We need a portable stand-on floor slip tester. Flooring contractors and safety inspectors want a figure on the spot, on the real floor, instead of sending samples to a lab. The operator stands on it; it presses a piece of shoe-sole rubber on the floor, drags it until it slips, and shows the peak pull divided by the load. The method is the oblique pull of JIS A 1454 in a lighter field form: rubber 60 x 50 x 5 mm, pressed with 196 N, pulled at 18 degrees above the floor, the pull building at about 200 N/s. The scale ends at 250 N, and the rubber must be able to slide at least 20 mm.

One person carries it and works it, preferably without stooping. Keep it under 20 kg and inside 420 long, 700 wide and 850 high, so it goes in a car. Operators weigh up to 120 kg and will put all of that on one foot. Somebody will lean on the handle with 200 N, and snatch it off the floor with 320 N. Floors are wet, soapy or oily, with hollows of 5 mm and local slopes of 2 degrees. It runs on its own 12 V battery, around 25 W while pulling on a normal floor (coefficient up to 1), and should last four hours and 100 tests. Letting go of the control must stop the pull. Changing the rubber should need no tools and no laying the machine down, and carrying it must not knock the measuring gear about.

We'll build 40 a year, and I'd like the build cost near 4,000 euros. We're a small instrument workshop: there's no money for moulds or dies, and one fitter puts each machine together with hand tools and a bench press.

The designer's answer:

**Pressing harder than the machine weighs**

The load comes first. 196 N is the weight of 20 kg, so a dead weight would use up the whole mass allowance. A spring has to press the rubber down, and the operator's weight has to hold the machine down, because a tester of 15 to 16.5 kg weighs only 147 to 162 N and would lift itself.

The spring should be soft, since tiles aren't flat. At 2 N/mm a step of 1 mm changes the load by 1 per cent; at 20 N/mm it would be 10. A soft spring needs a long squeeze, so I cage it: two shoulder screws hold it 82 mm short of its free length, at about 165 N. The ram adds some 20 N, and 5 mm more brings the load to about 196 N. Uncaged, the same spring would take about 26 turns of a 4 mm screw. Caged, it takes five: 15 mm to lower the rubber, then 5 mm to load it.

A second motor could turn that screw, but the cost aim speaks against it, and a hand can do it. On a Tr16 x 4 thread at 176 N, with friction of 0.15, thread and collar together ask about 0.6 N m at a 63 mm knob. The thread locks itself. The screw is stainless 303, and the nut and thrust bush are phosphor bronze, all turned. A load cell under the spring seat shows the real load, so spring tolerance doesn't matter.

The ram is two hardened 12 mm rods in four ball bushes, 70 mm apart, in one milled guide block.

**Keeping the pull out of the ram**

At 250 N and 18 degrees the level part of the pull is 238 N. If the rubber were fixed to the ram, it couldn't slide, and on a slippery floor nearly all of that would go into the ram, 222 mm below the lower bushes: 238 x 222 / 70 = 755 N on the upper pair and 993 N on the lower, or 496 N a bush against 410 rated. So the rubber hangs from a carriage on four 626 bearings that roll under a plate of 420 stainless steel. The ram then takes little but the pressing force, at most 65 mm behind the rods: 196 x 65 / 70 = 182 N, 91 N a bush. The carriage has 30 mm of free travel, and the reading closes at 25.

The rubber must also lie flat while it is dragged. A plain pitch pin 13 mm above the floor would, at a coefficient of 1, shift the centre of pressure by those same 13 mm; one end lifts at 10 (a sixth of 60). I let the rocker pitch on two pins in arc slots centred on the rubber's face, so the drag has no arm. It pitches 5 degrees and rolls 3 each way. Four magnets hold the sample's steel plate, and an ear lets it slide out sideways and forward.

**A pull that folds up**

A hand lever would pull differently with each operator, so a gear motor winds a rope through a 5 N/mm spring. At 32 rpm on a 12.75 mm pitch radius the rope moves 43 mm/s, and 43 x 5 gives about 210 N/s.

In one straight line at 18 degrees, rope, spring and drum would end about 410 mm behind the ram's axis: 457 mm from the front of the case. So the rope turns round a pulley low at the rear, and the spring tube climbs forward again at 34 degrees to a drum under the guide block. The pull cell sits between carriage and pulley, where it doesn't read pulley friction.

For a coefficient of 1 the pull is 196 / (cos 18 + sin 18) = 156 N. With 22 N from the spring that keeps the rope taut, the drum needs 178 x 12.75 = 2.3 N m before friction; the motor is rated 3. At 250 N it is 3.5 N m before friction, perhaps 3.9 with it, against a peak of 4.5. An Oldham coupling takes up misalignment between motor and drum. The shuttles at the ends of the long spring are milled acetal and run in a drawn square tube.

**Standing, leaning, carrying**

At 40 a year, and with no tooling money, the frame is flat plate: 8 mm 6061 for base, cheeks, front and foot plates, laser cut, drilled and screwed together. A casting would need patterns. Milling is kept mostly for pieces with fitted bores or steps. The boxes beside the case are bent 5052 sheet with welded outer walls, on 6 mm inner plates; one holds the board and readout, the other the battery. Aluminium is anodised or powder coated, the carriage, load screw and drum are stainless, the guide rods are chromed, and both cells are IP67.

All 1,200 N on one foot plate, midway between pads 198 mm apart, gives 59 N m. Counting only the 110 mm outside the box, that is 51 MPa and 0.6 mm of sag. At half the thickness it would sag nearly 5 mm, which is all the floor clearance there is.

The handle is a 16 x 2 stainless tube that passes through the top plate into the guide block. Leaning puts 100 N x 339 mm on each leg at the top plate: 123 MPa. The short carrying grip is 10 mm rod; as a simple beam it sees 320 x 150 / 4 over 98 mm³, or 122 MPa. Both are well below the yield of 304, about 205 MPa.

For carrying, a ball-headed pin drops into a groove on the front of the carriage. If it is forgotten, the groove sinks clear of the pin as the ram goes down.

**Building and opening it**

The guide block is the core. Bushes, drum and motor go on it first, then the filled spring tube, then the ram with its carriage from below. The load spring is caged in the bench press and screwed on as a unit. Base, lock stand and cheeks follow, then the column, whose spindle winds into the nut, then the covers and boxes. Cell and motor leads run through bushes into the readout box; the pull cell's lead hangs in a loop so that it doesn't load the link. Three screws open the battery door.

**Check against the brief**

- Size: met; 369 long, about 600 wide, 754 high.
- Mass under 20 kg: estimated at 15 to 16.5; to be weighed.
- 196 N: met; read on the display while winding.
- Rubber: met; drawn at 60 x 50 x 5 mm.
- Peak pull over load: to be tested; the controller has to work it out from the two cells.
- 18 degrees: partly met, as slip starts on a level floor. It rises to about 23 degrees after 25 mm of slip, and starts near 20 in a 5 mm hollow. That is the price of a short rope. Holding 18 would take a pulley that follows the carriage; will the buyer accept these angles instead?
- 200 N/s and 250 N: to be tested; calculated at about 210 N/s, and 3.9 N m of the motor's 4.5. At 250 N I estimate 53 N on the gearbox shaft from coupling friction, to be checked against the maker's limit.
- 20 mm of slide: met, 25.
- Hollows and slopes: met for the rubber; 6 mm, and 3 degrees in the tighter direction. Missed for the machine itself, which stands on eight fixed pads and can rock on such a floor. An operator could fall, so all four pads under the foot plates must become screw feet, turned from above with a long key until they just touch, before stepping on; fitting them under the plates, which clear the floor by only 5 mm, has to be worked out. They aren't in the model below yet, and they hold up its release.
- 120 kg on one foot: met by calculation; 51 MPa between the pads, and 53 in the box's inner plate with the weight on the outer edge, where 6061-T6 yields at 240 or more.
- 200 N lean, 320 N snatch: met for strength, but missed for a lean from the floor. The lean needs the operator on the plates; pushed that hard by someone on the floor, the tester tips. Nothing inside the brief's limits could stand that: 20 kg over the full 420 mm holds 82 N m, and 200 N at 745 mm makes 149. So a yellow plate, rolled from 0.5 mm aluminium and glued on the loop's top bar, warns people to lean on it only from the plates, and the buyer has to agree to that limit.
- 25 W: to be tested; I estimate about 20 W for the motor and 2 for the electronics at a coefficient of 1. At the end of the scale the two take about 32 W for a moment.
- Four hours, 100 tests: 0.17 A x 4 h plus 100 x 4 s x 2 A is 0.9 Ah of 1.2; to be tested.
- No stooping: missed. The knob is at 650 mm, about 100 below a standing man's knuckles; the run button, which must be held through every pull, is on the box, about 250 mm up, and the lock's ball is at 130. The knob must rise by about 100 mm, clear of the loop, the run and zero buttons must move to the loop's top bar, at 745 mm, and a toe lever must replace the ball. With their tags the buttons reach 23 mm deep, and the bar is only 16 thick, so they need a housing, and their leads a way down to the board; the lever needs a linkage. All this has to be worked out, and isn't in the model below yet.
- Stop on release: not shown. The run button must be held for the motor to be fed, but letting go leaves the long spring squeezed, and it can go on pulling until the next press pays the rope out. A way to let the pull off at once must be found; to be tested.
- Sample change without tools, standing: met; with the ram up and the rubber held level, it clears the base plate by 2 mm.
- Carrying: to be tested. The carriage is locked, but the pull cell hangs on a rope with a little slack, so it needs a soft rest, still to be designed. In use, lifting the ram with the pull still on throws the carriage on to its rubber buffers, so the controller pays the rope out before it shows the reading.
- Wet floors: to be tested. The ball bushes are bearing steel behind felt wipers, the battery box has vents, and neither box is sealed. Stainless bushes, gaskets and splash covers for the vents have to be worked out before release.
- JIS method: agreement with the laboratory machine is to be tested.
- 4,000 euros: not costed. Flat plate, bent sheet, the hand-wound load and bought drive parts serve it.

design.py (build123d, millimetres) builds the pieces and their assembly, and ends with product, the parts list, where each made piece names the folder of its shop programs. Part 1 of 4:

FILE: design.py
"""Portable stand-on floor slip tester.

The operator stands on the two foot plates and winds the top knob down, until a caged spring presses a rubber sample on the floor with 196 N.
A gear motor pulls the sample through a second spring at 18 degrees, and the peak pull is shown on the near box.
x points to the toes, the ram's axis is x = y = 0."""

from math import acos, atan2, cos, degrees, hypot, radians, sin, sqrt, tan

from build123d import *


UP, DOWN, FRONT, REAR, FAR, NEAR = (0, 0, 1), (0, 0, -1), (1, 0, 0), (-1, 0, 0), (0, 1, 0), (0, -1, 0)
SIDES = (-1, 1)  # near, far
ON, UNDER = (Align.CENTER, Align.CENTER, Align.MIN), (Align.CENTER, Align.CENTER, Align.MAX)

# Metric screws
PITCH = {3: 0.5, 4: 0.7, 5: 0.8, 6: 1, 8: 1.25}
CLEARANCE = {3: 3.4, 4: 4.5, 5: 5.5, 6: 6.6}
SINK = 2.24  # ISO 10642 head, in diameters
LEAD = 0.4  # lead-in of bores and shaft ends
TIGHT, SNUG = 0.02, 0.01  # holes for pressed pins, and seats for pressed bearings, are this much under size

# Base plate and foot plates
PLATE = 8
PAD = 5  # the plates clear the floor by this
DECK = PAD + PLATE
BASE_REAR, BASE_FRONT, BASE_HALF = -222, 147, 62
WING_REAR, WING_FRONT, WING_HALF = -92, -32, 98  # wings under the cheeks
OPENING_REAR, OPENING_FRONT, OPENING_HALF = -128, 2, 45
TAIL_HOLES = [(-200, side * 32) for side in SIDES]
TAIL_FEET = [(-205, side * 50) for side in SIDES]
FOOT_Y = 236
FOOT_HEEL, FOOT_TOE = -131, 135
TREAD = 2
HEEL_TREAD = [(-123, -47, 38), (-31, -45, 2), (-31, 43, 2), (-123, 39, 42)]
SOLE_TREAD = [(-15, -46, 42), (70, -46, 100), (120, -28, 24), (120, 16, 30), (58, 51, 100), (-15, 54, 45)]
PAD_SIZE, PAD_X = (36, 80), (-106, 92)

# Case
CASE_HALF, CASE_DEPTH, CASE_TOP, CASE_BOTTOM = 93, 47, 406, 209
INNER = CASE_HALF - PLATE
COVER = 2
CASE_REAR, CASE_FRONT = COVER - CASE_DEPTH, CASE_DEPTH - PLATE
CHEEK_Y, CHEEK_KNEE = CASE_HALF - PLATE / 2, 75
CHEEK_FOOT_X, CHEEK_DOWEL_X = (-82, -42), -62
TOP_THICK = 15
TOP_UNDER = CASE_TOP - TOP_THICK
TOP_SCREW_Z, TOP_SCREW_X = 398, (-28, 28)
FRONT_SCREW_Y = 67
EDGE_SCREW_X, EDGE_SCREW_Z = CASE_DEPTH - PLATE / 2, (302, 364)
MIDDLE_SCREW_Z = 328
COVER_SCREW_Z = (262, 380)
EAVE_REAR, EAVE_HALF, EAVE_SCREWS = -64, 55, [(-57, side * 26) for side in SIDES]
FLANGE_HALF, CLINCH_HOLE = 78, 5.4  # the rear cover's flange under the eave, for clinch nuts M4
CLIP_AT, CLIP_REACH, CLIP_THICK = (-36, 125), 9.5, 2.4  # the load cell's cable clip on the near cheek
RAM_CLIP_AT = (-13, 290)  # the ram cell's, behind the guide block

# Handles
LOOP_D, LOOP_WALL, LOOP_RADIUS = 16, 2, 28
LOOP_X, LOOP_HALF, LOOP_KNEE, LOOP_LEAN, LOOP_RISE = 4, 61, 612, 15, 138
LOOP_SOCKET, LOOP_BOLT = 18, 9
WARNING_LENGTH, WARNING_THICK, WARNING_GLUE = 60, 0.5, 0.02  # on the straight of the loop's top bar
GRIP_D, GRIP_RADIUS = 10, 15
GRIP_X, GRIP_HALF, GRIP_KNEE, GRIP_LEAN, GRIP_RISE = -38, 75, 33, 38, 47

# Guide block with linear ball bushes 12 x 21 x 30
ROD_D, ROD_Y, BUSH_D, BUSH_LENGTH, BUSH_PITCH = 12, 26, 21, 30, 70
WIPER, KEEPER, KEEPER_SCREW_Y = 3, 3, 8
GUIDE_Z, GUIDE_FOOT, SPINE_DEPTH, SPINE_HALF = 233, 26, 15, 40
GUIDE_HEIGHT = WIPER + BUSH_PITCH + BUSH_LENGTH
GUIDE_TOP = GUIDE_Z + GUIDE_HEIGHT
GUIDE_SCREW_Z, GUIDE_SCREW_X = 246, (-6, 14)
HANGER_X = (22, 33)
LOOP_FOOT = GUIDE_Z + GUIDE_FOOT - LOOP_SOCKET

# Slider with a sample face of 60 x 50; heights are above the sample's underside
LIFT, OVERTRAVEL, SLIP, CRUSH = 15, 6, 30, 6  # the carriage rolls freely for SLIP, and its buffers have CRUSH more to give
SLIDER_X = -35
SAMPLE_LENGTH, SAMPLE_WIDTH, SAMPLE = 60, 50, 5
TRAY, TAB_PLAY, TAB_Y, TAB_WIDTH, TAB_LEG, FLARE = 1, 0.1, 16, 14, 3.5, 70
TRAY_X, TRAY_Y = SAMPLE_LENGTH / 2 + TAB_PLAY - TRAY, SAMPLE_WIDTH / 2 + TAB_PLAY - TRAY  # where the bends begin
SIDE_TAB_X, EAR_X, EAR_WIDTH, EAR_SLOPE, EAR_LEG, EAR_CORNER = -15, 15, 20, 25, 18, 3
ROCKER_Z, ROCKER_THICK, ROCKER_EDGE, RIB_REACH, RIB_HALF, RIB_TOP = SAMPLE + TRAY, 4.5, 1.5, 17, 16, 17.5
MAGNETS = [(x, y) for x in (-19, 19) for y in (-16, 16)]
# The rocker pitches on two pins in arc slots that are centred on the sample's face, so the drag has no arm to tip it
ARC_RADIUS, ARC_ANGLE, ARC_WIDTH, TILT = 18, 42, 4.1, 5
PITCH_PINS = [(end * ARC_RADIUS * sin(radians(ARC_ANGLE)), ARC_RADIUS * cos(radians(ARC_ANGLE))) for end in SIDES]
ROLL_Z, ROLL, ROLL_PIN = 24.5, 3, 50
CARRIER_REACH, CARRIER_HALF, CARRIER_Z, CARRIER_TOP = 18, 6, 8, 29
ROOF_Z = round(ROLL_Z + (CARRIER_TOP - ROLL_Z) * cos(radians(ROLL)) + CARRIER_HALF * sin(radians(ROLL)), 2)

# Carriage on four shielded stainless bearings 626
CARRIAGE_LENGTH, CARRIAGE_HALF, CARRIAGE_Z, CARRIAGE_TOP = 32, 18, 20, 39
ROLLER_D, ROLLER_WIDTH, ROLLER_X, ROLLER_Z, SPACER = 19, 6, 22, 31, 3
ROLLERS = [(end * ROLLER_X, side) for end in (1, -1) for side in SIDES]
RETURN_Z, RETURN_BORE, RETURN_PLUG, RETURN_PIN, RETURN_PIN_X, PIN_SLOT, PIN_SLOT_Z = 33.5, 6.8, 8.5, 4, -30, 4.5, 30.5
PLUNGER_D, PLUNGER_HEAD, PLUNGER_PILOT, PLUNGER_NOSE = RETURN_BORE - 0.2, 4, 4.8, 6  # the return spring's seat on its pin
PLUNGER_X = RETURN_PIN_X + RETURN_PIN / 2
RETURN_FROM, RETURN_TO = PLUNGER_X + PLUNGER_HEAD, CARRIAGE_LENGTH - RETURN_PLUG
RETURN_LENGTH = RETURN_TO - RETURN_FROM
EYE_X, EYE_Z, EYE_WIDTH, EYE_PLAY, EYE_ROOM, FORK_HALF = -43, 29, 9, 0.4, 24, 12
PIN_SLOT_X = (EYE_X, RETURN_PIN_X + SLIP + CRUSH + 0.5)
EARS_REAR, EARS_THICK, EARS_HALF, EARS_Z, EARS_STEP = -57, 6, 26.5, 22.5, -46  # the buffers' ears pass over the side lips' ledges

# Two rubber buffers on the carriage meet a block on the base, so neither the blow nor the pull behind it goes through the ram's bushes
BUFFER_D, BUFFER_TIP, BUFFER_LENGTH, BUFFER_PLATE, BUFFER_STUD, BUFFER_Y, BUFFER_Z = 15, 12.6, 10, (13, 1.5), (4, 10), 19, 30.5
BLOCK_THICK, BLOCK_HALF, BLOCK_TOP, BLOCK_GAP, BLOCK_FLOOR, BLOCK_SCREW_Y = 16, 30, 56, 29, 4, 22
BLOCK_X = SLIDER_X + EARS_REAR - BUFFER_LENGTH - SLIP - BLOCK_THICK / 2

# Ram
TRACK_Z, TRACK_THICK = LIFT + ROLLER_Z + ROLLER_D / 2, 6
TRACK_REAR, TRACK_FRONT, TRACK_HALF = -96, -7, 27.5
TRACK_SCREWS = [(x, y) for x in (-82, -22) for y in (-11, 11)]
HEEL_Z, HEEL_THICK, RISER_REAR, RISER_FRONT = TRACK_Z + TRACK_THICK, 14, -29, -9
LUG_Z, LUG_REACH, LUG_ROOT, HEAD_TOP = 106.5, 9, -4, 116
LUG_HALF = ROD_Y + LUG_REACH
LIP, LIP_X, LIP_HALF, LIP_SCREW, LIP_SLOT = 3, SLIDER_X - (SLIP + CRUSH) / 2, 50, 20, 12
LEDGE, LEDGE_THICK, LEDGE_Z = 6, 2, -ROLLER_D / 2 - 0.5
ROD_SOCKET, ROD_THREAD, YOKE_THICK, SEAT = 3.5, (6, 10), 14, 2.5
YOKE_Z = GUIDE_TOP + KEEPER + LIFT + OVERTRAVEL
ROD_Z = HEAD_TOP - ROD_SOCKET
ROD_LENGTH = YOKE_Z + ROD_SOCKET - ROD_Z
RAM_CELL_Z, RAM_CELL_D, RAM_CELL_HEIGHT, RAM_GLAND_Z, GLAND = YOKE_Z + YOKE_THICK, 25, 10, 4.5, 6

# Carrying lock: pushed down by its ball, a pin in the stand drops behind the head of the carriage's spring plug
BALL_D, BALL_Z, BALL_FLAT, STUD = 32, 130, 13, (6, 8)
STAND_HALF, STAND_REAR, STAND_FRONT, STAND_TOP, ARM_TOP, ARM_KNEE, ARM_TIP, ARM_SLOPE = 16, 0, 27, 100, 37, 64, 119, 20
ARM_SCREWS, ARM_SEAT = [(77, side * 8) for side in SIDES], 25.5
STAND_SCREW_X = 38
LOCK_X, LOCK_D, LOCK_PLAY = 19, 10, 0.08
LOCK_TIP, LOCK_NECK, LOCK_TRAVEL, RELIEF = 4, 5, 8, 2
PLUG_THREAD, PLUG_D, PLUG_FLATS, PLUG_NECK, PLUG_HEAD, LATCH_PLAY = 8, 12, (10, 3, 13), 5, 2.5, 0.5
PLUG_X, PLUG_Z = SLIDER_X + CARRIAGE_LENGTH, LIFT + RETURN_Z
PLUG_GROOVE = [LOCK_X - PLUG_X + end * (LOCK_TIP / 2 + LATCH_PLAY) for end in SIDES]
PLUG_LENGTH = PLUG_GROOVE[1] + PLUG_HEAD
WELL_WIDTH, WELL_FRONT = PLUG_D + 4, PLUG_X + PLUG_LENGTH + 1  # the plug rises and falls in this well in the stand's back
WELL_LOW, WELL_HIGH = PLUG_Z - LIFT - OVERTRAVEL - WELL_WIDTH / 2, PLUG_Z + WELL_WIDTH / 2
LOCK_Z = PLUG_Z + PLUG_NECK / 2 + LATCH_PLAY
STOP_SCREW, STOP_SCREW_Z = (4, 16), 84  # its tip lies in the pin's neck, and ends the travel both ways
DETENT_Z, DETENT_D, DETENT_LENGTH, DETENT_BALL, DETENT_STROKE = 70, 5, 12, 3, 0.9  # a ball plunger holds the pin down or up
NOTCH_D, NOTCH_DEPTH = 4, 0.6
DETENT_X = LOCK_X - (LOCK_D - LOCK_PLAY) / 2 + NOTCH_DEPTH - DETENT_STROKE

# Column and load setting. Two tie screws cage a 2 N/mm spring at 166 N, and the lifted ram of 20 N hangs on them.
# Of five turns of the knob, 15 mm lower the sample to the floor, and 5 more bring the load from 186 to 196 N.
COLUMN_D, COLUMN_TOP, CAP_THICK = 56, 574, 12
COLUMN_BORE, COLUMN_RECESS, COLUMN_CIRCLE, CAP_SPIGOT = 44, 2, 50, 6
COLUMN_Z, CAP_Z = CASE_TOP - COLUMN_RECESS, COLUMN_TOP - CAP_THICK
COLUMN_SCREWS = [(COLUMN_CIRCLE / 2 * cos(radians(a)), COLUMN_CIRCLE / 2 * sin(radians(a))) for a in (45, 135, 225, 315)]
PLAQUE_Z, PLAQUE_SIZE, PLAQUE_FLAT = 510, (12, 62, 1.5), 27.3
SCALE_FLAT, TICK_STEP, TICK_DEPTH = 26.5, 5, 0.3  # on the operator's side; on a level floor the fifth tick is 196 N, and each further one 10 N more
THRUST_D, THRUST_HEIGHT, THRUST_SEAT, COLLAR_D, COLLAR = 26, 3, 20, 24, 5  # plain thrust bearing: its drag and the thread's are three times what the spring turns back
COLLAR_Z = CAP_Z - CAP_SPIGOT - COLLAR
SCREW_D, SCREW_PITCH, SCREW_LENGTH, SPINDLE_D = 16, 4, 126, 15  # Tr16 x 4
NUT_TRAVEL, NUT_SET, NUT_FLANGE, NUT_SPIGOT = 30, 20, 13, 10
LOAD_SPRING_D, LOAD_WIRE, LOAD_COILS, LOAD_CAGED, SPRING_PILOT, SEAT_HEIGHT = 41, 3.2, 9.75, 82, 34, 10
TIE_D, TIE_LENGTH, TIE_THREAD, TIE_Y = 5, 80, (4, 8), 13
SEAT_Z = RAM_CELL_Z + RAM_CELL_HEIGHT
NUT_Z = SEAT_Z + SEAT_HEIGHT + TIE_LENGTH - NUT_FLANGE
POINTER_TOP = NUT_Z + NUT_FLANGE / 2
LOAD_SPRING_Z = SEAT_Z + SEAT
LOAD_FITTED = NUT_Z - LOAD_SPRING_Z
LOAD_FREE = LOAD_FITTED + LOAD_CAGED
KNOB_D, KNOB_Z, KNOB_HEIGHT, KNOB_HUB, KNOB_BORE, KNOB_PIN = 63, 610, 40, 30, 26, 6

# Pull train; the run from pulley to drum is measured along it and square to it
PULL_ANGLE, PULL_LENGTH, RUN_ANGLE = 18, 114, 34
ROPE, ROPE_OFFSET, ROPE_SLOT, STOP_D, STOP_LENGTH, NIPPLE_LENGTH = 1.5, 2.5, 2, 5, 5, 4
STOP_SEAT = 11  # paid out with the ram down, the rope has 10 of slack, and its stop stays in the shuttle
PULLEY_PITCH, PULLEY_D, PULLEY_WIDTH = 13, 30, 11
PULLEY_X = round(SLIDER_X + EYE_X - PULL_LENGTH * cos(radians(PULL_ANGLE)) + PULLEY_PITCH * sin(radians(PULL_ANGLE)), 1)
PULLEY_Z = round(EYE_Z + PULL_LENGTH * sin(radians(PULL_ANGLE)) + PULLEY_PITCH * cos(radians(PULL_ANGLE)), 1)
PULLEY_FOOT, PULLEY_SCREW_X, GUARD_RADIUS = (-23, 12), (-13, 5), 17.3
GUARDS = [(GUARD_RADIUS * cos(radians(a)), GUARD_RADIUS * sin(radians(a))) for a in (130, 190, 250)]
ALONG, ACROSS = Vector(cos(radians(RUN_ANGLE)), 0, sin(radians(RUN_ANGLE))), Vector(-sin(radians(RUN_ANGLE)), 0, cos(radians(RUN_ANGLE)))
RUN_ORIGIN = Vector(PULLEY_X, 0, PULLEY_Z) + ACROSS * (PULLEY_PITCH - ROPE_OFFSET)
DRUM_X, DRUM_D, DRUM_FLANGE, DRUM_END = 18, 24, 30, 29
DRUM_PITCH = (DRUM_D + ROPE) / 2
DRUM_S = (DRUM_X - RUN_ORIGIN.X + ACROSS.X * (ROPE_OFFSET + DRUM_PITCH)) / ALONG.X
DRUM_Z = round((RUN_ORIGIN + ALONG * DRUM_S - ACROSS * (ROPE_OFFSET + DRUM_PITCH)).Z, 1)
TUBE, TUBE_WALL, TUBE_FROM, TUBE_TO, TONGUE = 32, 2, 18, 216, 14  # drawn tube, bore 28 +0.2
SLIDING = TUBE / 2 - TUBE_WALL - 0.2  # half the height of what goes into the tube
GAP_HALF, TONGUE_THICK = 6, 7.9  # two cheeks and the gap between them make 27.8
TONGUE_Y = GAP_HALF + TONGUE_THICK / 2
TONGUE_S, TONGUE_N = (TUBE_FROM + TONGUE / 2, TUBE_TO - TONGUE / 2), (-6.5, 6.5)
SHUTTLE, SHUTTLE_PILOT, SERIES_D, SERIES_WIRE, SERIES_COILS, SERIES_FITTED, STRETCH = 12, 4, 25, 2.8, 11, 102, 50  # 5 N/mm
SERIES_FREE = SERIES_FITTED + 1  # as much preload as the home spring has
PILOT_D = SERIES_D - 2 * SERIES_WIRE - 0.9
SERIES_S = TUBE_FROM + TONGUE + SHUTTLE
HOME_D, HOME_WIRE, HOME_COILS, HOME_FREE = 22, 1.3, 5, 53  # 5 to 22 N: pushes both shuttles home and keeps the drum's rope taut
HOME_S, HOME_END = SERIES_S + SERIES_FITTED + SHUTTLE, TUBE_TO - TONGUE
HOME_FITTED = HOME_END - HOME_S
STROKE = STRETCH + SLIP
DRUM_TURN = round(degrees(STROKE / DRUM_PITCH), 1)
MAGNET_SEAT = 5.9  # grips a 6 mm magnet in acetal
MAGNET_S = (SERIES_S - SHUTTLE / 2, SERIES_S + SERIES_FITTED + SHUTTLE / 2)
READING = 25  # of slip
SENSOR_S = (MAGNET_S[0] - 3, MAGNET_S[1] + READING + 3)  # slid to trip with the drum home, and at the reading's end, short of the carriage's buffers
SENSOR_GAP, SENSOR_LENGTH, SENSOR_LEAD, TIE_S = 0.2, 25, 2.5, (75, 140)
CLAMP_THICK, CLAMP_RIM, CLAMP_WALL, CLAMP_PLAY, CLAMP_SCREW_N = 10, 6, 8, 0.5, -12
MOTOR_D, MOTOR_PILOT, MOTOR_CIRCLE, MOTOR_GEAR, MOTOR_CAN, MOTOR_SHAFT, SHAFT_D = 36, 22, 28, 39.5, 57, 20, 8
MOTOR_SCREWS = [(MOTOR_CIRCLE / 2 * cos(radians(a)), MOTOR_CIRCLE / 2 * sin(radians(a))) for a in (45, 135, 225, 315)]
COUPLING_D, COUPLING_HUB, COUPLING_DISC, TENON_WIDTH, TENON_HEIGHT, DISC_PLAY = 20, 13, 7, 4, 3, 0.1  # Oldham coupling, greased: it takes 1 mm of offset and 3 degrees
SHAFT_ENDS = (DRUM_END, DRUM_END + COUPLING_DISC)
MOTOR_Y = SHAFT_ENDS[1] + MOTOR_SHAFT
KEY_BACK, KEY_WIDTH, KEY_LENGTH, KEY_SEAT, KEYWAY_TOP = 7, 2, 12, 1.2, 5  # parallel keys DIN 6885 A 2 x 2
KEY_Y = (SHAFT_ENDS[0] - KEY_BACK, SHAFT_ENDS[1] + KEY_BACK)
KEY_FLOOR = SHAFT_D / 2 - KEY_SEAT
CELL_S, CELL_D, CELL_LENGTH, TERMINAL = 26, 22, 26, 12
EYE = Vector(SLIDER_X + EYE_X, 0, LIFT + EYE_Z)
LINK_ANGLE = -2  # the rod end sets the rope just taut with the ram down; lifted, the link hangs in 3.7 of slack
LINK = Vector(-cos(radians(LINK_ANGLE)), 0, sin(radians(LINK_ANGLE)))

# Side boxes. Places across a box are measured outward from its middle.
BOX_Y, BOX_HALF, BOX_REAR, BOX_FRONT, BOX_TOP, BOX_SLOPE, BOX_RADIUS = 144, 42, -65, 56, 239, 9, 20
SHEET, BOX_PLATE = 2, 6
BOX_GAP = BOX_Y - BOX_HALF - CASE_HALF
BOX_INSIDE = BOX_PLATE - BOX_HALF
TOP_NORMAL = Vector(-sin(radians(BOX_SLOPE)), 0, cos(radians(BOX_SLOPE)))
BOX_SCREWS = [(-48, 82), (32, 92), (-33, 198), (32, 232)]
CABLE_WAY, CABLE_BUSH_D = (-30, 222), 16
BAR_LENGTH, POST, SILL_THICK, SILL_HEIGHT = 75, 12, 16, 53
POST_X, POST_Z, POST_LENGTH = BOX_REAR + SHEET + POST / 2, 215, BOX_HALF - SHEET - BOX_INSIDE
SILL_X, SILL_Z = (BOX_REAR + SHEET + SILL_THICK / 2, 44), DECK + SHEET
SILL_END_Z, FOOT_SCREW_V, BACK_SCREW_V, BACK_SCREW_Z = (25, 58), (-12, 28), (-24, 24), 42
SCUFF_SIZE, SCUFF_Z = (89, 70, 6), 83
WINDOW_X, WINDOW_SIZE, PANE, DISPLAY_V, DISPLAY_DROP = 19, (12, 50), 1.5, 31, 10
BUTTON_X, BUTTON_V, PANEL_HOLE = -3, 21, 12.2
SOCKET_V, SWITCH_Z, CHARGE_Z, DATA_Z, SWITCH_HOLE = 16, 186, 150, 120, 20
VENT, VENT_Z = (40, 3), (78, 84, 225, 231)  # in the battery's door
REAR_FOOT_X, REAR_FOOT_D, REAR_FOOT_NECK, REAR_FOOT_RIM, REAR_FOOT_TOP = -120, 40, 28, 10, 40
REAR_FOOT_SCREW, REAR_FOOT_RECESS, REAR_PAD_HOLE = (6, 40), (11, 7), 14
OUTRIGGER_WIDTH, OUTRIGGER_END, OUTRIGGER_TOP, OUTRIGGER_SCREW_Z = 22, -127, 61, (31, 43)
OUTRIGGER = [(BOX_REAR + SHEET, 17, 0), (BOX_REAR + SHEET, 50, 0), (-83, 50, 12), (-109, OUTRIGGER_TOP, 8), (OUTRIGGER_END, OUTRIGGER_TOP, 3), (OUTRIGGER_END, REAR_FOOT_TOP, 2),
             (-102, REAR_FOOT_TOP, 6.5), (-85, 17, 4)]
BATTERY_SIZE, BATTERY_AT = (97, 43, 52), (-7.5, 134)
STRAP, STRAP_WIDTH, STRAP_EAR, STRAP_SCREW, STRAP_TAB = 3, 40, 18, 38, (30, 14)
STRAP_DEPTH, STRAP_HALF, STRAP_REACH = BATTERY_SIZE[1] + 0.5, BATTERY_SIZE[2] / 2 + 0.4, BATTERY_SIZE[0] / 2
CUSHION, CUSHION_THICK, WASHER = 40, 10, 0.8  # the door squeezes the cushion by 30 per cent
BOARD_SIZE, BOARD_AT, BOARD_THICK, BOARD_SPACER = (108, 78), (-5, 146), 1.6, 8
BOARD_HOLES = [(x, y) for x in (-50, 50) for y in (-35, 35)]
PLUGS = {"J1": (-29, 33), "J2": (-38, 20), "J3": (-49, 22), "J4": (-16, 33), "J5": (1, -33), "J6": (27, 33), "J7": (12, 33), "J8": (-3, 33), "J9": (-48, -24), "J11": (27, -33)}
BOARD_FACE = -(BOX_Y + BOX_INSIDE + BOARD_SPACER + BOARD_THICK)


# ---------------------------------------------------------------- features


def at(point, way=UP, across=None):
    """A place whose z points the given way."""
    return Location(Plane(point, x_dir=across, z_dir=way))


def facing(way, points):
    return Locations(*[at(point, way) for point in points])


def elevation(y, z=0):
    """Sketch plane with x to the toes and y up; it extrudes toward the near side."""
    return Plane((0, y, z), x_dir=FRONT, z_dir=NEAR)


def run(s, n=0, y=0):
    return RUN_ORIGIN + ALONG * s + ACROSS * n + Vector(0, y, 0)


def box_top(x, y=0, under=0):
    return Vector(x, y, BOX_TOP + (x - BOX_REAR) * tan(radians(BOX_SLOPE))) - TOP_NORMAL * under


def outline(corners, plane=Plane.XY):
    """A polygon through (x, y, corner radius)."""
    turning = sum(a[0] * b[1] - a[1] * b[0] for a, b in zip(corners, corners[1:] + corners[:1]))
    with BuildSketch(plane) as sketch:
        Polygon(*[corner[:2] for corner in (corners if turning > 0 else corners[::-1])], align=None)
        for x, y, radius in corners:
            if radius:
                fillet(sketch.vertices().sort_by_distance((x, y, 0))[0], radius)
    return sketch.sketch


def half_section(points):
    """A section through (radius, z), to be revolved about z."""
    return outline([(r, z, 0) for r, z in points], Plane.XZ)


def ring_section(bore, d, length, lead=0):
    if not lead:
        return [(bore / 2, 0), (d / 2, 0), (d / 2, length), (bore / 2, length)]
    return [(bore / 2, 0), (d / 2 - lead, 0), (d / 2, lead), (d / 2, length - lead), (d / 2 - lead, length), (bore / 2, length)]


def turned(points):
    with BuildPart() as piece:
        revolve(half_section(points), Axis.Z)
    return piece.part


def drilled(d, depth):
    Cylinder(d / 2, depth, align=UNDER, mode=Mode.SUBTRACT)


def seat(d, depth):
    """A fitting bore with its lead-in."""
    drilled(d, depth)
    Cone(d / 2, d / 2 + LEAD, LEAD, align=UNDER, mode=Mode.SUBTRACT)


def tapped(m, engaged):
    """A blind thread for a screw that enters so far."""
    drilled(m, engaged + 2 * PITCH[m])
    drilled(m - PITCH[m], engaged + 4 * PITCH[m])


def countersunk(m, depth):
    drilled(CLEARANCE[m], depth)
    Cone(m / 2, SINK * m / 2, (SINK - 1) * m / 2, align=UNDER, mode=Mode.SUBTRACT)


# ---------------------------------------------------------------- base, foot plates and case


def make_base_plate():
    half = [(BASE_FRONT, BASE_HALF, 2), (WING_FRONT, BASE_HALF, 4), (WING_FRONT, WING_HALF, 2), (WING_REAR, WING_HALF, 2), (WING_REAR, BASE_HALF, 4), (BASE_REAR, BASE_HALF, 2)]
    with BuildPart() as base:
        extrude(outline(half + [(x, -y, r) for x, y, r in half[::-1]]), PLATE)
        with BuildSketch():
            with Locations(((OPENING_REAR + OPENING_FRONT) / 2, 0)):
                RectangleRounded(OPENING_FRONT - OPENING_REAR, 2 * OPENING_HALF, 8)
        extrude(amount=PLATE, mode=Mode.SUBTRACT)
        with facing(UP, [(x, y, PLATE) for x, y in TAIL_HOLES]):
            drilled(8, PLATE)
        with facing(UP, [(STAND_SCREW_X, 0, PLATE)] + [(BLOCK_X, side * BLOCK_SCREW_Y, PLATE) for side in SIDES]):
            drilled(CLEARANCE[5], PLATE)
        with facing(UP, [(x, side * CHEEK_Y, PLATE) for x in CHEEK_FOOT_X for side in SIDES] + [(PULLEY_X + x, side * TONGUE_Y, PLATE) for x in PULLEY_SCREW_X for side in SIDES]):
            drilled(CLEARANCE[4], PLATE)
        with facing(UP, [(x, y, PLATE) for x, y in ARM_SCREWS]):
            drilled(5, PLATE)  # M5
        with facing(DOWN, [(CHEEK_DOWEL_X, side * CHEEK_Y, 0) for side in SIDES]):
            seat(3 - TIGHT, PLATE)
    return base.part


def make_foot_plate():
    box_in = BOX_Y - BOX_HALF - FOOT_Y
    with BuildPart() as plate:
        extrude(outline([(FOOT_HEEL, -72, 20), (BOX_REAR, -72, 4), (BOX_REAR, box_in, 2), (BOX_FRONT, box_in, 2), (BOX_FRONT, -60, 4), (FOOT_TOE, -60, 24), (FOOT_TOE, 65, 85), (FOOT_HEEL, 56, 22)]), PLATE)
        with facing(UP, [(x, BOX_Y + v - FOOT_Y, PLATE) for x in SILL_X for v in FOOT_SCREW_V]):
            drilled(CLEARANCE[6], PLATE)
    return plate.part


def make_heel_tread():
    with BuildPart() as tread:
        extrude(outline(HEEL_TREAD), TREAD)
    return tread.part


def make_sole_tread():
    with BuildPart() as tread:
        extrude(outline(SOLE_TREAD), TREAD)
    return tread.part


def make_floor_pad():
    with BuildPart() as pad:
        with BuildSketch():
            RectangleRounded(*PAD_SIZE, 10)
        extrude(amount=PAD)
    return pad.part


def cheek(side):
    profile = [(WING_REAR, DECK, 0), (WING_FRONT, DECK, 0), (WING_FRONT, CHEEK_KNEE, 8), (CASE_DEPTH, CHEEK_KNEE, 2), (CASE_DEPTH, CASE_TOP, 0), (CASE_REAR, CASE_TOP, 0), (CASE_REAR, 150, 20), (WING_REAR, 45, 10)]
    outside, out = side * PLATE / 2, (0, side, 0)
    with BuildPart() as plate:
        extrude(outline(profile, elevation(PLATE / 2, -DECK)), PLATE)
        with Locations((0, 0, -DECK)):
            with facing(out, [(x, outside, TOP_SCREW_Z) for x in TOP_SCREW_X] + [(x, outside, GUIDE_SCREW_Z) for x in GUIDE_SCREW_X]):
                drilled(CLEARANCE[5], PLATE)
            with facing(out, [(EDGE_SCREW_X, outside, z) for z in EDGE_SCREW_Z]):
                drilled(CLEARANCE[4], PLATE)
            with facing(out, [(x, outside, z) for x, z in BOX_SCREWS]):
                drilled(6, PLATE)  # M6
            with facing(out, [(CABLE_WAY[0], outside, CABLE_WAY[1])]):
                drilled(CABLE_BUSH_D, PLATE)
            if side > 0:
                with facing(out, [(DRUM_X, outside, DRUM_Z)]):
                    drilled(MOTOR_D + 2, PLATE)
            else:
                with facing(out, [(CLIP_AT[0], outside, CLIP_AT[1])]):
                    drilled(4, PLATE)  # M4
            with facing(REAR, [(CASE_REAR, 0, z) for z in COVER_SCREW_Z]):
                tapped(4, 8)
            with facing(DOWN, [(x, 0, DECK) for x in CHEEK_FOOT_X]):
                tapped(4, 8)
            with facing(DOWN, [(CHEEK_DOWEL_X, 0, DECK)]):
                seat(3 - TIGHT, 9)
    return plate.part


def make_near_cheek():
    return cheek(-1)


def make_far_cheek():
    return cheek(1)


def make_front_plate():
    with BuildPart() as plate:
        Box(PLATE, 2 * INNER, CASE_TOP - CASE_BOTTOM, align=ON)
        with Locations((0, 0, -CASE_BOTTOM)):
            with facing(FRONT, [(PLATE / 2, side * FRONT_SCREW_Y, z) for side in SIDES for z in (GUIDE_SCREW_Z, TOP_SCREW_Z)] + [(PLATE / 2, 0, MIDDLE_SCREW_Z)]):
                drilled(CLEARANCE[5], PLATE)
            with Locations(*[at((0, side * INNER, z), (0, side, 0)) for side in SIDES for z in EDGE_SCREW_Z]):
                tapped(4, 8)
    return plate.part


def make_rear_cover():
    top, rear, bend = TOP_UNDER - CASE_BOTTOM, EAVE_REAR - CASE_REAR, 2 * COVER
    with BuildPart() as cover:  # x = 0 is its inner face
        Box(COVER, 2 * CASE_HALF, top - bend, align=(Align.MAX, Align.CENTER, Align.MIN))
        with BuildSketch(elevation(FLANGE_HALF)):
            with Locations((-bend, top - bend)):
                Circle(bend)
                Circle(COVER, mode=Mode.SUBTRACT)
                Rectangle(bend, bend, align=Align.MIN, mode=Mode.INTERSECT)
        extrude(amount=2 * FLANGE_HALF)
        extrude(outline([(-bend, FLANGE_HALF, 0), (rear, EAVE_HALF, 2), (rear, -EAVE_HALF, 2), (-bend, -FLANGE_HALF, 0)], Plane.XY.offset(top - COVER)), COVER)
        with facing(FRONT, [(0, side * CHEEK_Y, z - CASE_BOTTOM) for side in SIDES for z in COVER_SCREW_Z]):
            drilled(CLEARANCE[4], COVER)
        with facing(UP, [(x - CASE_REAR, y, top) for x, y in EAVE_SCREWS]):
            drilled(CLINCH_HOLE, COVER)
    return cover.part


def make_top_plate():
    half = [(CASE_FRONT, INNER, 0), (CASE_REAR, INNER, 0), (EAVE_REAR, EAVE_HALF, 2)]
    with BuildPart() as plate:
        extrude(outline(half + [(x, -y, r) for x, y, r in half[::-1]]), TOP_THICK)
        with Locations((0, 0, TOP_THICK)):
            with Locations(*EAVE_SCREWS):
                drilled(CLEARANCE[4], TOP_THICK)
            drilled(COLUMN_D + 0.2, COLUMN_RECESS)
            drilled(COLUMN_BORE, TOP_THICK)
            with Locations(*COLUMN_SCREWS):
                drilled(CLEARANCE[3], TOP_THICK)
            with Locations(*[(LOOP_X, side * LOOP_HALF) for side in SIDES]):
                seat(LOOP_D + 0.3, TOP_THICK)
            with Locations(*[(GRIP_X, side * GRIP_HALF) for side in SIDES]):
                drilled(CLEARANCE[5], TOP_THICK)
        with Locations(*[at((x, side * INNER, TOP_SCREW_Z - TOP_UNDER), (0, side, 0)) for side in SIDES for x in TOP_SCREW_X]):
            tapped(5, 8)
        with facing(FRONT, [(CASE_FRONT, side * FRONT_SCREW_Y, TOP_SCREW_Z - TOP_UNDER) for side in SIDES]):
            tapped(5, 8)
    return plate.part


def handle_path(half, knee, lean, rise):
    top = (-rise * sin(radians(lean)), knee + rise * cos(radians(lean)))
    return [(0, -half, 0), (0, -half, knee), (top[0], -half, top[1]), (top[0], half, top[1]), (0, half, knee), (0, half, 0)]


LOOP_PATH = handle_path(LOOP_HALF, LOOP_KNEE - LOOP_FOOT, LOOP_LEAN, LOOP_RISE)
GRIP_PATH = handle_path(GRIP_HALF, GRIP_KNEE, GRIP_LEAN, GRIP_RISE)


def make_loop_handle():
    with BuildPart() as loop:
        with BuildLine():
            FilletPolyline(*LOOP_PATH, radius=LOOP_RADIUS)
        with BuildSketch(Plane(LOOP_PATH[0])):
            Circle(LOOP_D / 2)
            Circle(LOOP_D / 2 - LOOP_WALL, mode=Mode.SUBTRACT)
        sweep()
        with facing(FRONT, [(LOOP_D / 2, side * LOOP_HALF, LOOP_BOLT) for side in SIDES]):
            drilled(CLEARANCE[4], LOOP_D)
    return loop.part


def make_warning_plate():
    """Rolled to the loop's top bar, and printed: STAND ON BOTH PLATES BEFORE LEANING HERE."""
    inner = LOOP_D / 2 + WARNING_GLUE
    with BuildPart() as plate:  # x up, z along the bar
        with BuildSketch():
            Circle(inner + WARNING_THICK)
            Circle(inner, mode=Mode.SUBTRACT)
            with Locations((1, 0)):
                Rectangle(LOOP_D, 2 * LOOP_D, align=(Align.MIN, Align.CENTER), mode=Mode.INTERSECT)  # less than half round, so it goes on from above
        extrude(amount=WARNING_LENGTH / 2, both=True)
    return plate.part


def make_short_grip():
    with BuildPart() as grip:
        with BuildLine():
            FilletPolyline(*GRIP_PATH, radius=GRIP_RADIUS)
        with BuildSketch(Plane(GRIP_PATH[0])):
            Circle(GRIP_D / 2)
        sweep()
        with facing(DOWN, [GRIP_PATH[0], GRIP_PATH[-1]]):
            tapped(5, 10)
    return grip.part


# ---------------------------------------------------------------- guide and ram


def make_guide_block():
    half = [(INNER, 0, 0), (INNER, GUIDE_FOOT, 0), (SPINE_HALF, GUIDE_FOOT, 10.5), (SPINE_HALF, GUIDE_HEIGHT, 0)]
    with BuildPart() as block:
        with Locations(((CASE_FRONT - SPINE_DEPTH) / 2, 0)):
            Box(CASE_FRONT + SPINE_DEPTH, 2 * INNER, GUIDE_FOOT, align=ON)
        extrude(outline(half + [(-y, z, r) for y, z, r in half[::-1]], Plane.YZ.offset(-SPINE_DEPTH)), 2 * SPINE_DEPTH)
        with facing(UP, [(0, side * ROD_Y, GUIDE_HEIGHT) for side in SIDES]):
            seat(BUSH_D, GUIDE_HEIGHT)  # H7, for linear ball bushes 12 x 21 x 30
        with Locations(*[at((0, side * KEEPER_SCREW_Y, z), way) for side in SIDES for z, way in ((0, DOWN), (GUIDE_HEIGHT, UP))]):
            tapped(3, 7)
        with facing(DOWN, [(x, y, 0) for x in HANGER_X for y in (-TONGUE_Y, TONGUE_Y, MOTOR_Y - PLATE / 2)]):
            drilled(CLEARANCE[4], GUIDE_FOOT)
        with facing(UP, [(LOOP_X, side * LOOP_HALF, GUIDE_FOOT) for side in SIDES]):
            seat(LOOP_D + 0.3, LOOP_SOCKET)
        with Locations((0, 0, -GUIDE_Z)):
            with facing(REAR, [(-SPINE_DEPTH, side * LOOP_HALF, LOOP_FOOT + LOOP_BOLT) for side in SIDES]):
                tapped(4, 35)
                drilled(CLEARANCE[4], SPINE_DEPTH + LOOP_X)
            with facing(REAR, [(-SPINE_DEPTH, *RAM_CLIP_AT)]):
                tapped(4, 7)
            with Locations(*[at((x, side * INNER, GUIDE_SCREW_Z), (0, side, 0)) for side in SIDES for x in GUIDE_SCREW_X]):
                tapped(5, 8)
            with facing(FRONT, [(CASE_FRONT, side * FRONT_SCREW_Y, GUIDE_SCREW_Z) for side in SIDES] + [(SPINE_DEPTH, 0, MIDDLE_SCREW_Z)]):
                tapped(5, 8)
    return block.part


def make_keeper():
    with BuildPart() as keeper:
        with BuildSketch():
            RectangleRounded(2 * SPINE_DEPTH - 2, 2 * SPINE_HALF - 2, 5)
        extrude(amount=KEEPER)
        with facing(UP, [(0, side * ROD_Y, KEEPER) for side in SIDES]):
            drilled(ROD_D + 2, KEEPER)
        with facing(UP, [(0, side * KEEPER_SCREW_Y, KEEPER) for side in SIDES]):
            countersunk(3, KEEPER)
    return keeper.part


def make_wiper():
    return turned(ring_section(ROD_D, BUSH_D, WIPER))


BUSH_SPACER = ring_section(17, BUSH_D - 0.2, BUSH_PITCH - BUSH_LENGTH, LEAD)
FRONT_SPACER = ring_section(CLEARANCE[5], 12, CASE_FRONT - SPINE_DEPTH, LEAD)
BEARING_SPACER = ring_section(6.1, 9, SPACER)
GAP_SPACER = ring_section(CLEARANCE[6], 16, BOX_GAP, LEAD)


def make_bush_spacer():
    return turned(BUSH_SPACER)


def make_front_spacer():
    return turned(FRONT_SPACER)


def make_bearing_spacer():
    return turned(BEARING_SPACER)


def make_gap_spacer():
    return turned(GAP_SPACER)


def make_guide_rod():
    with BuildPart() as rod:
        revolve(half_section(ring_section(0, ROD_D, ROD_LENGTH, LEAD)), Axis.Z)  # h6; case-hardened, ground and hard-chromed as sold
        with Locations(at((0, 0, 0), DOWN), at((0, 0, ROD_LENGTH))):
            tapped(*ROD_THREAD)
    return rod.part


def make_upper_crosshead():
    with BuildPart() as yoke:
        with BuildSketch():
            SlotCenterToCenter(2 * ROD_Y, 24, rotation=90)
            Circle(LOAD_SPRING_D / 2)
            fillet([v for v in vertices() if abs(v.Y) < ROD_Y - 1 and abs(v.Y) > 1], 6)
        extrude(amount=YOKE_THICK)
        with facing(DOWN, [(0, side * ROD_Y, 0) for side in SIDES]):
            seat(ROD_D + 0.3, ROD_SOCKET)  # the bushes space the rods before these screws are tightened
            drilled(CLEARANCE[6], YOKE_THICK)
        with facing(DOWN, [(0, 0, 0)]):
            drilled(5, YOKE_THICK)  # M5
    return yoke.part


SPRING_SEAT = [(CLEARANCE[5] / 2, 0), (LOAD_SPRING_D / 2, 0), (LOAD_SPRING_D / 2, SEAT), (SPRING_PILOT / 2, SEAT), (SPRING_PILOT / 2, SEAT_HEIGHT - LEAD), (SPRING_PILOT / 2 - LEAD, SEAT_HEIGHT), (CLEARANCE[5] / 2, SEAT_HEIGHT)]


def make_spring_seat():
    with BuildPart() as disc:
        revolve(half_section(SPRING_SEAT), Axis.Z)
        with facing(UP, [(0, side * TIE_Y, SEAT_HEIGHT) for side in SIDES]):
            drilled(TIE_THREAD[0], SEAT_HEIGHT)  # M4
    return disc.part


def make_lower_crosshead():
    lugs = [(RISER_REAR, LUG_HALF, 4), (LUG_REACH, LUG_HALF, 8), (LUG_REACH, ROD_Y - LUG_REACH, 8), (LUG_ROOT, ROD_Y - LUG_REACH, 3.25)]
    with BuildPart() as head:
        with Locations(((TRACK_REAR + RISER_FRONT) / 2, 0)):
            Box(RISER_FRONT - TRACK_REAR, 2 * TRACK_HALF, HEEL_THICK, align=ON)
        with Locations(((RISER_REAR + RISER_FRONT) / 2, 0)):
            Box(RISER_FRONT - RISER_REAR, 2 * TRACK_HALF, LUG_Z - HEEL_Z, align=ON)
        extrude(outline(lugs + [(x, -y, r) for x, y, r in lugs[::-1]], Plane.XY.offset(LUG_Z - HEEL_Z)), HEAD_TOP - LUG_Z)  # the stand passes between the lugs
        with Locations((0, 0, -HEEL_Z)):
            with facing(UP, [(0, side * ROD_Y, HEAD_TOP) for side in SIDES]):
                seat(ROD_D, ROD_SOCKET)
                drilled(CLEARANCE[6], HEAD_TOP - LUG_Z)
            with facing(DOWN, [(x, y, HEEL_Z) for x, y in TRACK_SCREWS]):
                tapped(4, 6)
            with facing(DOWN, [(SLIDER_X + RETURN_PIN_X, 0, HEEL_Z)]):
                seat(RETURN_PIN - TIGHT, HEEL_THICK)
            with Locations(*[at((LIP_X + end * LIP_SCREW, side * TRACK_HALF, HEEL_Z + HEEL_THICK / 2), (0, side, 0)) for side in SIDES for end in SIDES]):
                tapped(4, 7)
    return head.part


def make_pressure_plate():
    with BuildPart() as plate:
        with BuildSketch():
            with Locations(((TRACK_REAR + TRACK_FRONT) / 2, 0)):
                RectangleRounded(TRACK_FRONT - TRACK_REAR, 2 * TRACK_HALF - 1, 2)
        extrude(amount=TRACK_THICK)
        with facing(DOWN, [(x, y, 0) for x, y in TRACK_SCREWS]):
            countersunk(4, TRACK_THICK)
        with facing(DOWN, [(SLIDER_X + RETURN_PIN_X, 0, 0)]):
            drilled(CLEARANCE[RETURN_PIN], TRACK_THICK)
    return plate.part


def make_side_lip():
    low, high = LEDGE_Z - LEDGE_THICK, HEEL_Z + HEEL_THICK - LIFT - ROLLER_Z
    with BuildPart() as lip:  # y outward, z from the rollers' axes
        extrude(outline([(-LIP_HALF, low, 0), (LIP_HALF, low, 0), (LIP_HALF, high, 12), (-LIP_HALF, high, 12)], elevation(LIP)), LIP)
        with Locations((0, -LEDGE / 2, low)):
            Box(2 * LIP_HALF, LEDGE, LEDGE_THICK, align=ON)  # the lifted carriage rolls home on this ledge
        with BuildSketch(elevation(LIP)):
            SlotOverall(2 * ROLLER_X + SLIP + CRUSH + 10, LIP_SLOT)  # the heads of the roller screws pass freely; its front end is the carriage's home
        extrude(amount=LIP, mode=Mode.SUBTRACT)
        with facing(FAR, [(end * LIP_SCREW, LIP, high - HEEL_THICK / 2) for end in SIDES]):
            drilled(CLEARANCE[4], LIP)
    return lip.part


# ---------------------------------------------------------------- carriage and slider


def pin_slot(plane=Plane.XY):
    """Passes the return pin, and is too narrow for its plunger and spring."""
    with BuildSketch(plane) as slot:
        SlotCenterPoint((sum(PIN_SLOT_X) / 2, 0), (PIN_SLOT_X[1], 0), PIN_SLOT)
    return slot.sketch


def make_carriage():
    ear = EARS_REAR + EARS_THICK
    half = [(CARRIAGE_LENGTH, CARRIAGE_HALF, 2), (-CARRIAGE_LENGTH, CARRIAGE_HALF, 1), (-CARRIAGE_LENGTH, FORK_HALF, 4.5), (ear, FORK_HALF, 4.5), (ear, EARS_HALF, 1), (EARS_REAR, EARS_HALF, 1)]
    underside, top = Plane.XY.offset(CARRIAGE_Z - ROLL_Z), Plane.XY.offset(CARRIAGE_TOP - ROLL_Z)
    with BuildPart() as carriage:  # the roll axis is x
        extrude(outline(half + [(x, -y, r) for x, y, r in half[::-1]], underside), CARRIAGE_TOP - CARRIAGE_Z)
        with Locations((EARS_STEP, 0, EARS_Z - ROLL_Z)):
            Box(EARS_STEP - EARS_REAR, 2 * EARS_HALF, EARS_Z - CARRIAGE_Z, align=(Align.MAX, Align.CENTER, Align.MAX), mode=Mode.SUBTRACT)
        with BuildSketch(underside):
            RectangleRounded(2 * CARRIER_REACH + 0.2, 2 * CARRIER_HALF + 8, 3.5)  # its roof ends the carrier's roll
        extrude(amount=ROOF_Z - CARRIAGE_Z, mode=Mode.SUBTRACT)
        with BuildSketch(top):
            with Locations((EYE_X, 0)):
                SlotOverall(EYE_ROOM, EYE_WIDTH + EYE_PLAY)
                Rectangle(EYE_X - EARS_REAR, EYE_WIDTH + EYE_PLAY, align=(Align.MAX, Align.CENTER))
        extrude(amount=CARRIAGE_Z - CARRIAGE_TOP, mode=Mode.SUBTRACT)
        extrude(pin_slot(top), PIN_SLOT_Z - CARRIAGE_TOP, mode=Mode.SUBTRACT)
        with Locations((0, 0, -ROLL_Z)):
            with facing(FRONT, [(CARRIAGE_LENGTH, 0, RETURN_Z)]):
                drilled(PLUG_THREAD, RETURN_PLUG + 2 * PITCH[PLUG_THREAD])  # M8
                drilled(RETURN_BORE, CARRIAGE_LENGTH - EYE_X)
            with facing(REAR, [(EARS_REAR, side * BUFFER_Y, BUFFER_Z) for side in SIDES]):
                drilled(BUFFER_STUD[0], EARS_THICK)  # M4
            with facing(FRONT, [(CARRIAGE_LENGTH, 0, ROLL_Z)]):
                seat(6.1, 2 * CARRIAGE_LENGTH + 2)
            with facing(NEAR, [(EYE_X, -FORK_HALF, EYE_Z)]):
                seat(6 - TIGHT, 2 * FORK_HALF)
            with Locations(*[at((x, side * CARRIAGE_HALF, ROLLER_Z), (0, side, 0)) for x, side in ROLLERS]):
                tapped(5, 10.2)
                drilled(6, 1)  # pilot for the shoulder
    return carriage.part


PLUNGER_OUTSIDE = [(PLUNGER_PILOT / 2 - 0.6, PLUNGER_HEAD + PLUNGER_NOSE), (PLUNGER_PILOT / 2, PLUNGER_HEAD + PLUNGER_NOSE - 1.5), (PLUNGER_PILOT / 2, PLUNGER_HEAD), (PLUNGER_D / 2, PLUNGER_HEAD)]


def make_return_plunger():
    """Slides in the carriage's bore. The return pin bears across the middle of its head, and the spring sits all round its pilot."""
    return turned([(0, PLUNGER_HEAD + PLUNGER_NOSE), *PLUNGER_OUTSIDE, (PLUNGER_D / 2, LEAD), (PLUNGER_D / 2 - LEAD, 0), (0, 0)])


def make_buffer_block():
    half = [(BLOCK_HALF, 0, 0), (BLOCK_HALF, BLOCK_TOP - DECK, 4), (BLOCK_GAP / 2, BLOCK_TOP - DECK, 4), (BLOCK_GAP / 2, BLOCK_FLOOR, 10)]
    with BuildPart() as block:  # the load cell passes between its posts
        extrude(outline(half + [(-y, z, r) for y, z, r in half[::-1]], Plane.YZ.offset(-BLOCK_THICK / 2)), BLOCK_THICK)
        with facing(DOWN, [(0, side * BLOCK_SCREW_Y, 0) for side in SIDES]):
            tapped(5, 12)
    return block.part


def make_carrier():
    half, side = [(CARRIER_REACH, CARRIER_Z, 3), (CARRIER_REACH, CARRIER_TOP, 0)], elevation(CARRIER_HALF, -ROLL_Z)
    with BuildPart() as carrier:  # the roll axis is x
        extrude(outline(half + [(-x, z, r) for x, z, r in half[::-1]], side), 2 * CARRIER_HALF)
        with BuildSketch(side):
            for end in SIDES:
                with BuildLine(mode=Mode.PRIVATE) as way:
                    CenterArc((0, 0), ARC_RADIUS, 90 + end * ARC_ANGLE - TILT, 2 * TILT)
                SlotArc(way.edge(), ARC_WIDTH)  # greased; its ends stop the pitch
        extrude(amount=2 * CARRIER_HALF, mode=Mode.SUBTRACT)
        with facing(FRONT, [(CARRIER_REACH, 0, 0)]):
            seat(6 - TIGHT, 2 * CARRIER_REACH)
    return carrier.part

def make_rocker():
    with BuildPart() as rocker:
        with BuildSketch():
            RectangleRounded(SAMPLE_LENGTH, SAMPLE_WIDTH, 4)  # the corners lead the sample's tabs in
        extrude(amount=ROCKER_THICK)
        chamfer(rocker.edges().group_by(Axis.Z)[0], ROCKER_EDGE)
        with BuildSketch():
            RectangleRounded(2 * RIB_REACH, 2 * RIB_HALF, 2)
        extrude(amount=RIB_TOP - ROCKER_Z)
        with BuildSketch():
            RectangleRounded(2 * CARRIER_REACH + 12, 2 * CARRIER_HALF + 0.2, 3.5)
        extrude(amount=RIB_TOP - ROCKER_Z, mode=Mode.SUBTRACT)
        with facing(DOWN, [(x, y, 0) for x, y in MAGNETS]):
            drilled(10.1, 3.2)  # the magnets are glued flush
        with facing(NEAR, [(x, -RIB_HALF, z - ROCKER_Z) for x, z in PITCH_PINS]):
            drilled(4 - TIGHT, 2 * RIB_HALF)
    return rocker.part


def tray_tab(flat, angle, leg):
    """The section of a tab that is bent up so far from the middle, with the straight leg that follows its bend."""
    setback, slope = TRAY * tan(radians(angle / 2)), Vector(1, 0).rotate(Axis.Z, angle)
    outer, inner = Vector(flat + 2 * setback, 0), Vector(flat + setback, TRAY)
    tips = [outer + slope * (2 * setback + leg), inner + slope * (setback + leg)]
    return [(0, 0, 0), (outer.X, outer.Y, 2 * TRAY), *[(tip.X, tip.Y, 0) for tip in tips], (inner.X, inner.Y, TRAY), (0, TRAY, 0)]


def make_sample_plate():
    """Held by its ear, it slides on to the rocker from the far side, up to the side tab."""
    with BuildPart() as plate:
        Box(2 * TRAY_X, 2 * TRAY_Y, TRAY, align=ON)
        extrude(outline(tray_tab(TRAY_X, FLARE, TAB_LEG), elevation(TAB_WIDTH / 2)), TAB_WIDTH)
        for side in SIDES:  # the two rear tabs carry the pull
            extrude(outline([(-x, z, r) for x, z, r in tray_tab(TRAY_X, 90, TAB_LEG)], elevation(side * TAB_Y + TAB_WIDTH / 2)), TAB_WIDTH)
        extrude(outline(tray_tab(TRAY_Y, 90, TAB_LEG), Plane.YZ.offset(SIDE_TAB_X - TAB_WIDTH / 2)), TAB_WIDTH)
        extrude(outline(tray_tab(TRAY_Y, EAR_SLOPE, EAR_LEG), Plane.YZ.offset(EAR_X - EAR_WIDTH / 2)), EAR_WIDTH)
        fillet([edge for edge in plate.edges().filter_by(lambda edge: abs(edge.length - TRAY) < 0.01) if edge.center().Y > TRAY_Y + EAR_LEG / 2], EAR_CORNER)
    return plate.part


def make_sample_rubber():
    with BuildPart() as rubber:  # shoe sole rubber, 72 to 80 Shore A
        with BuildSketch():
            RectangleRounded(SAMPLE_LENGTH, SAMPLE_WIDTH, 1)
        extrude(amount=SAMPLE)
    return rubber.part


# ---------------------------------------------------------------- carrying lock


def stand_well(plane=Plane.YZ):
    """The well in the stand's back, seen along x."""
    with BuildSketch(plane) as well:
        with Locations((0, (WELL_LOW + WELL_HIGH) / 2 - DECK)):
            RectangleRounded(WELL_WIDTH, WELL_HIGH - WELL_LOW, 5.5)
    return well.sketch


def make_lock_stand():
    tip = ARM_TOP - (ARM_TIP - ARM_KNEE) * tan(radians(ARM_SLOPE))
    profile = [(STAND_REAR, DECK, 0), (ARM_TIP, DECK, 0), (ARM_TIP, tip, 0), (ARM_KNEE, ARM_TOP, 0), (STAND_FRONT, ARM_TOP, 4.5), (STAND_FRONT, STAND_TOP, 2), (STAND_REAR, STAND_TOP, 2)]
    with BuildPart() as stand:
        extrude(outline(profile, elevation(STAND_HALF, -DECK)), 2 * STAND_HALF)
        extrude(stand_well(Plane.YZ.offset(STAND_REAR)), WELL_FRONT - STAND_REAR, mode=Mode.SUBTRACT)
        with Locations((0, 0, -DECK)):
            with facing(UP, [(LOCK_X, 0, STAND_TOP)]):
                seat(LOCK_D, STAND_TOP - PLUG_Z)  # H7
            with facing(REAR, [(STAND_REAR, 0, STOP_SCREW_Z)]):
                drilled(STOP_SCREW[0], LOCK_X - STAND_REAR)  # M4
            with facing(REAR, [(STAND_REAR, 0, DETENT_Z)]):
                drilled(DETENT_D, LOCK_X - STAND_REAR)  # M5
            with facing(UP, [(x, y, ARM_TOP) for x, y in ARM_SCREWS]):
                drilled(9.5, ARM_TOP - ARM_SEAT)
                drilled(CLEARANCE[5], ARM_TOP - DECK)
            with facing(DOWN, [(STAND_SCREW_X, 0, DECK)]):
                tapped(5, 12)
    return stand.part


def turned_groove(root, ends):
    """Cuts a square groove round z, down to this diameter."""
    low, high = ends
    revolve(half_section([(r, low + z) for r, z in ring_section(root, 4 * root, high - low)]), Axis.Z, mode=Mode.SUBTRACT)


def thread_root(m):
    return round(m - 1.25 * PITCH[m], 1)


LOCK_RADIUS, LOCK_FOOT, LOCK_SHOULDER = (LOCK_D - LOCK_PLAY) / 2, WELL_HIGH - LOCK_Z, BALL_Z - BALL_FLAT - LOCK_Z
LOCK_LENGTH = LOCK_SHOULDER + STUD[1]
LOCK_TIP_END = [(LOCK_TIP / 2 - LEAD, 0), (LOCK_TIP / 2, LEAD), (LOCK_TIP / 2, LOCK_FOOT), (LOCK_RADIUS - 0.8, LOCK_FOOT), (LOCK_RADIUS, LOCK_FOOT + 0.8)]
LOCK_BALL_END = [(STUD[0] / 2 - 0.7, LOCK_LENGTH), (STUD[0] / 2, LOCK_LENGTH - 0.7), (STUD[0] / 2, LOCK_SHOULDER), (LOCK_RADIUS, LOCK_SHOULDER)]
LOCK_NECK_Z = (STOP_SCREW_Z - LOCK_Z - LOCK_TRAVEL - STOP_SCREW[0] / 2, STOP_SCREW_Z - LOCK_Z + STOP_SCREW[0] / 2)
NOTCH_Z = (DETENT_Z - LOCK_Z, DETENT_Z - LOCK_Z - LOCK_TRAVEL)


def make_lock_pin():
    with BuildPart() as pin:
        revolve(half_section([(0, 0), *LOCK_TIP_END, *LOCK_BALL_END[::-1], (0, LOCK_LENGTH)]), Axis.Z)
        turned_groove(thread_root(STUD[0]), (LOCK_SHOULDER, LOCK_SHOULDER + RELIEF))  # M6, for the ball
        turned_groove(LOCK_NECK, LOCK_NECK_Z)
        with Locations(*[(0, 0, z) for z in NOTCH_Z]):
            Torus(LOCK_RADIUS - NOTCH_DEPTH + NOTCH_D / 2, NOTCH_D / 2, mode=Mode.SUBTRACT)  # locked and free
    return pin.part


PLUG_THREAD_END = [(PLUG_THREAD / 2 - 0.8, -RETURN_PLUG), (PLUG_THREAD / 2, 0.8 - RETURN_PLUG), (PLUG_THREAD / 2, 0), (PLUG_D / 2, 0)]
PLUG_BLANK = [(0, -RETURN_PLUG), *PLUG_THREAD_END, (PLUG_D / 2, PLUG_LENGTH - LEAD), (PLUG_D / 2 - LEAD, PLUG_LENGTH), (0, PLUG_LENGTH)]


def make_spring_plug():
    """Closes the return spring's bore, and reaches into the stand, where the lock pin drops into its groove."""
    flats, start, end = PLUG_FLATS
    with BuildPart() as plug:
        revolve(half_section(PLUG_BLANK), Axis.Z)
        turned_groove(thread_root(PLUG_THREAD), (-RELIEF, 0))  # M8
        turned_groove(PLUG_NECK, PLUG_GROOVE)
        with Locations(*[(0, side * (flats + PLUG_D) / 2, start) for side in SIDES]):
            Box(PLUG_D, PLUG_D, end - start, align=ON, mode=Mode.SUBTRACT)  # for a spanner of 10
    return plug.part


# ---------------------------------------------------------------- column


TICKS = [POINTER_TOP - COLUMN_Z - travel for travel in range(0, NUT_TRAVEL + 1, TICK_STEP)]
SCALE_MIDDLE, SCALE_LENGTH, TICK_SPAN, TICK_WIDTH = POINTER_TOP - COLUMN_Z - NUT_TRAVEL / 2, NUT_TRAVEL + 14, (4.5, 8), 1
COLUMN_TUBE, KEYWAY, PLAQUE_LAND = ring_section(COLUMN_BORE, COLUMN_D, CAP_Z - COLUMN_Z), (NUT_TRAVEL + 6, 6.2), PLAQUE_SIZE[1] + 1


def make_column():
    scale = Plane((-SCALE_FLAT, 0, 0), x_dir=UP, z_dir=REAR)
    with BuildPart() as column:
        revolve(half_section(COLUMN_TUBE), Axis.Z)
        with Locations((PLAQUE_FLAT + 2, 0, PLAQUE_Z - COLUMN_Z)):
            Box(4, COLUMN_D, PLAQUE_LAND, mode=Mode.SUBTRACT)
        with Locations((-SCALE_FLAT - 2, 0, SCALE_MIDDLE)):
            Box(4, COLUMN_D, SCALE_LENGTH, mode=Mode.SUBTRACT)
        with BuildSketch(scale):
            with Locations((SCALE_MIDDLE, 0)):
                SlotOverall(*KEYWAY)  # keys the nut and ends its travel
        extrude(amount=-8, mode=Mode.SUBTRACT)
        with BuildSketch(scale):
            with Locations(*[(z, side * sum(TICK_SPAN) / 2) for z in TICKS for side in SIDES]):
                SlotCenterToCenter(TICK_SPAN[1] - TICK_SPAN[0], TICK_WIDTH, rotation=90)
        extrude(amount=-TICK_DEPTH, mode=Mode.SUBTRACT)
        with Locations(*[at((x, y, z), way) for x, y in COLUMN_SCREWS for z, way in ((0, DOWN), (CAP_Z - COLUMN_Z, UP))]):
            tapped(3, 7)
    return column.part


def make_rating_plate():
    with BuildPart() as plate:
        with BuildSketch():
            RectangleRounded(*PLAQUE_SIZE[:2], 4)
        extrude(amount=PLAQUE_SIZE[2])
    return plate.part


CAP_POCKET = THRUST_HEIGHT - CAP_SPIGOT
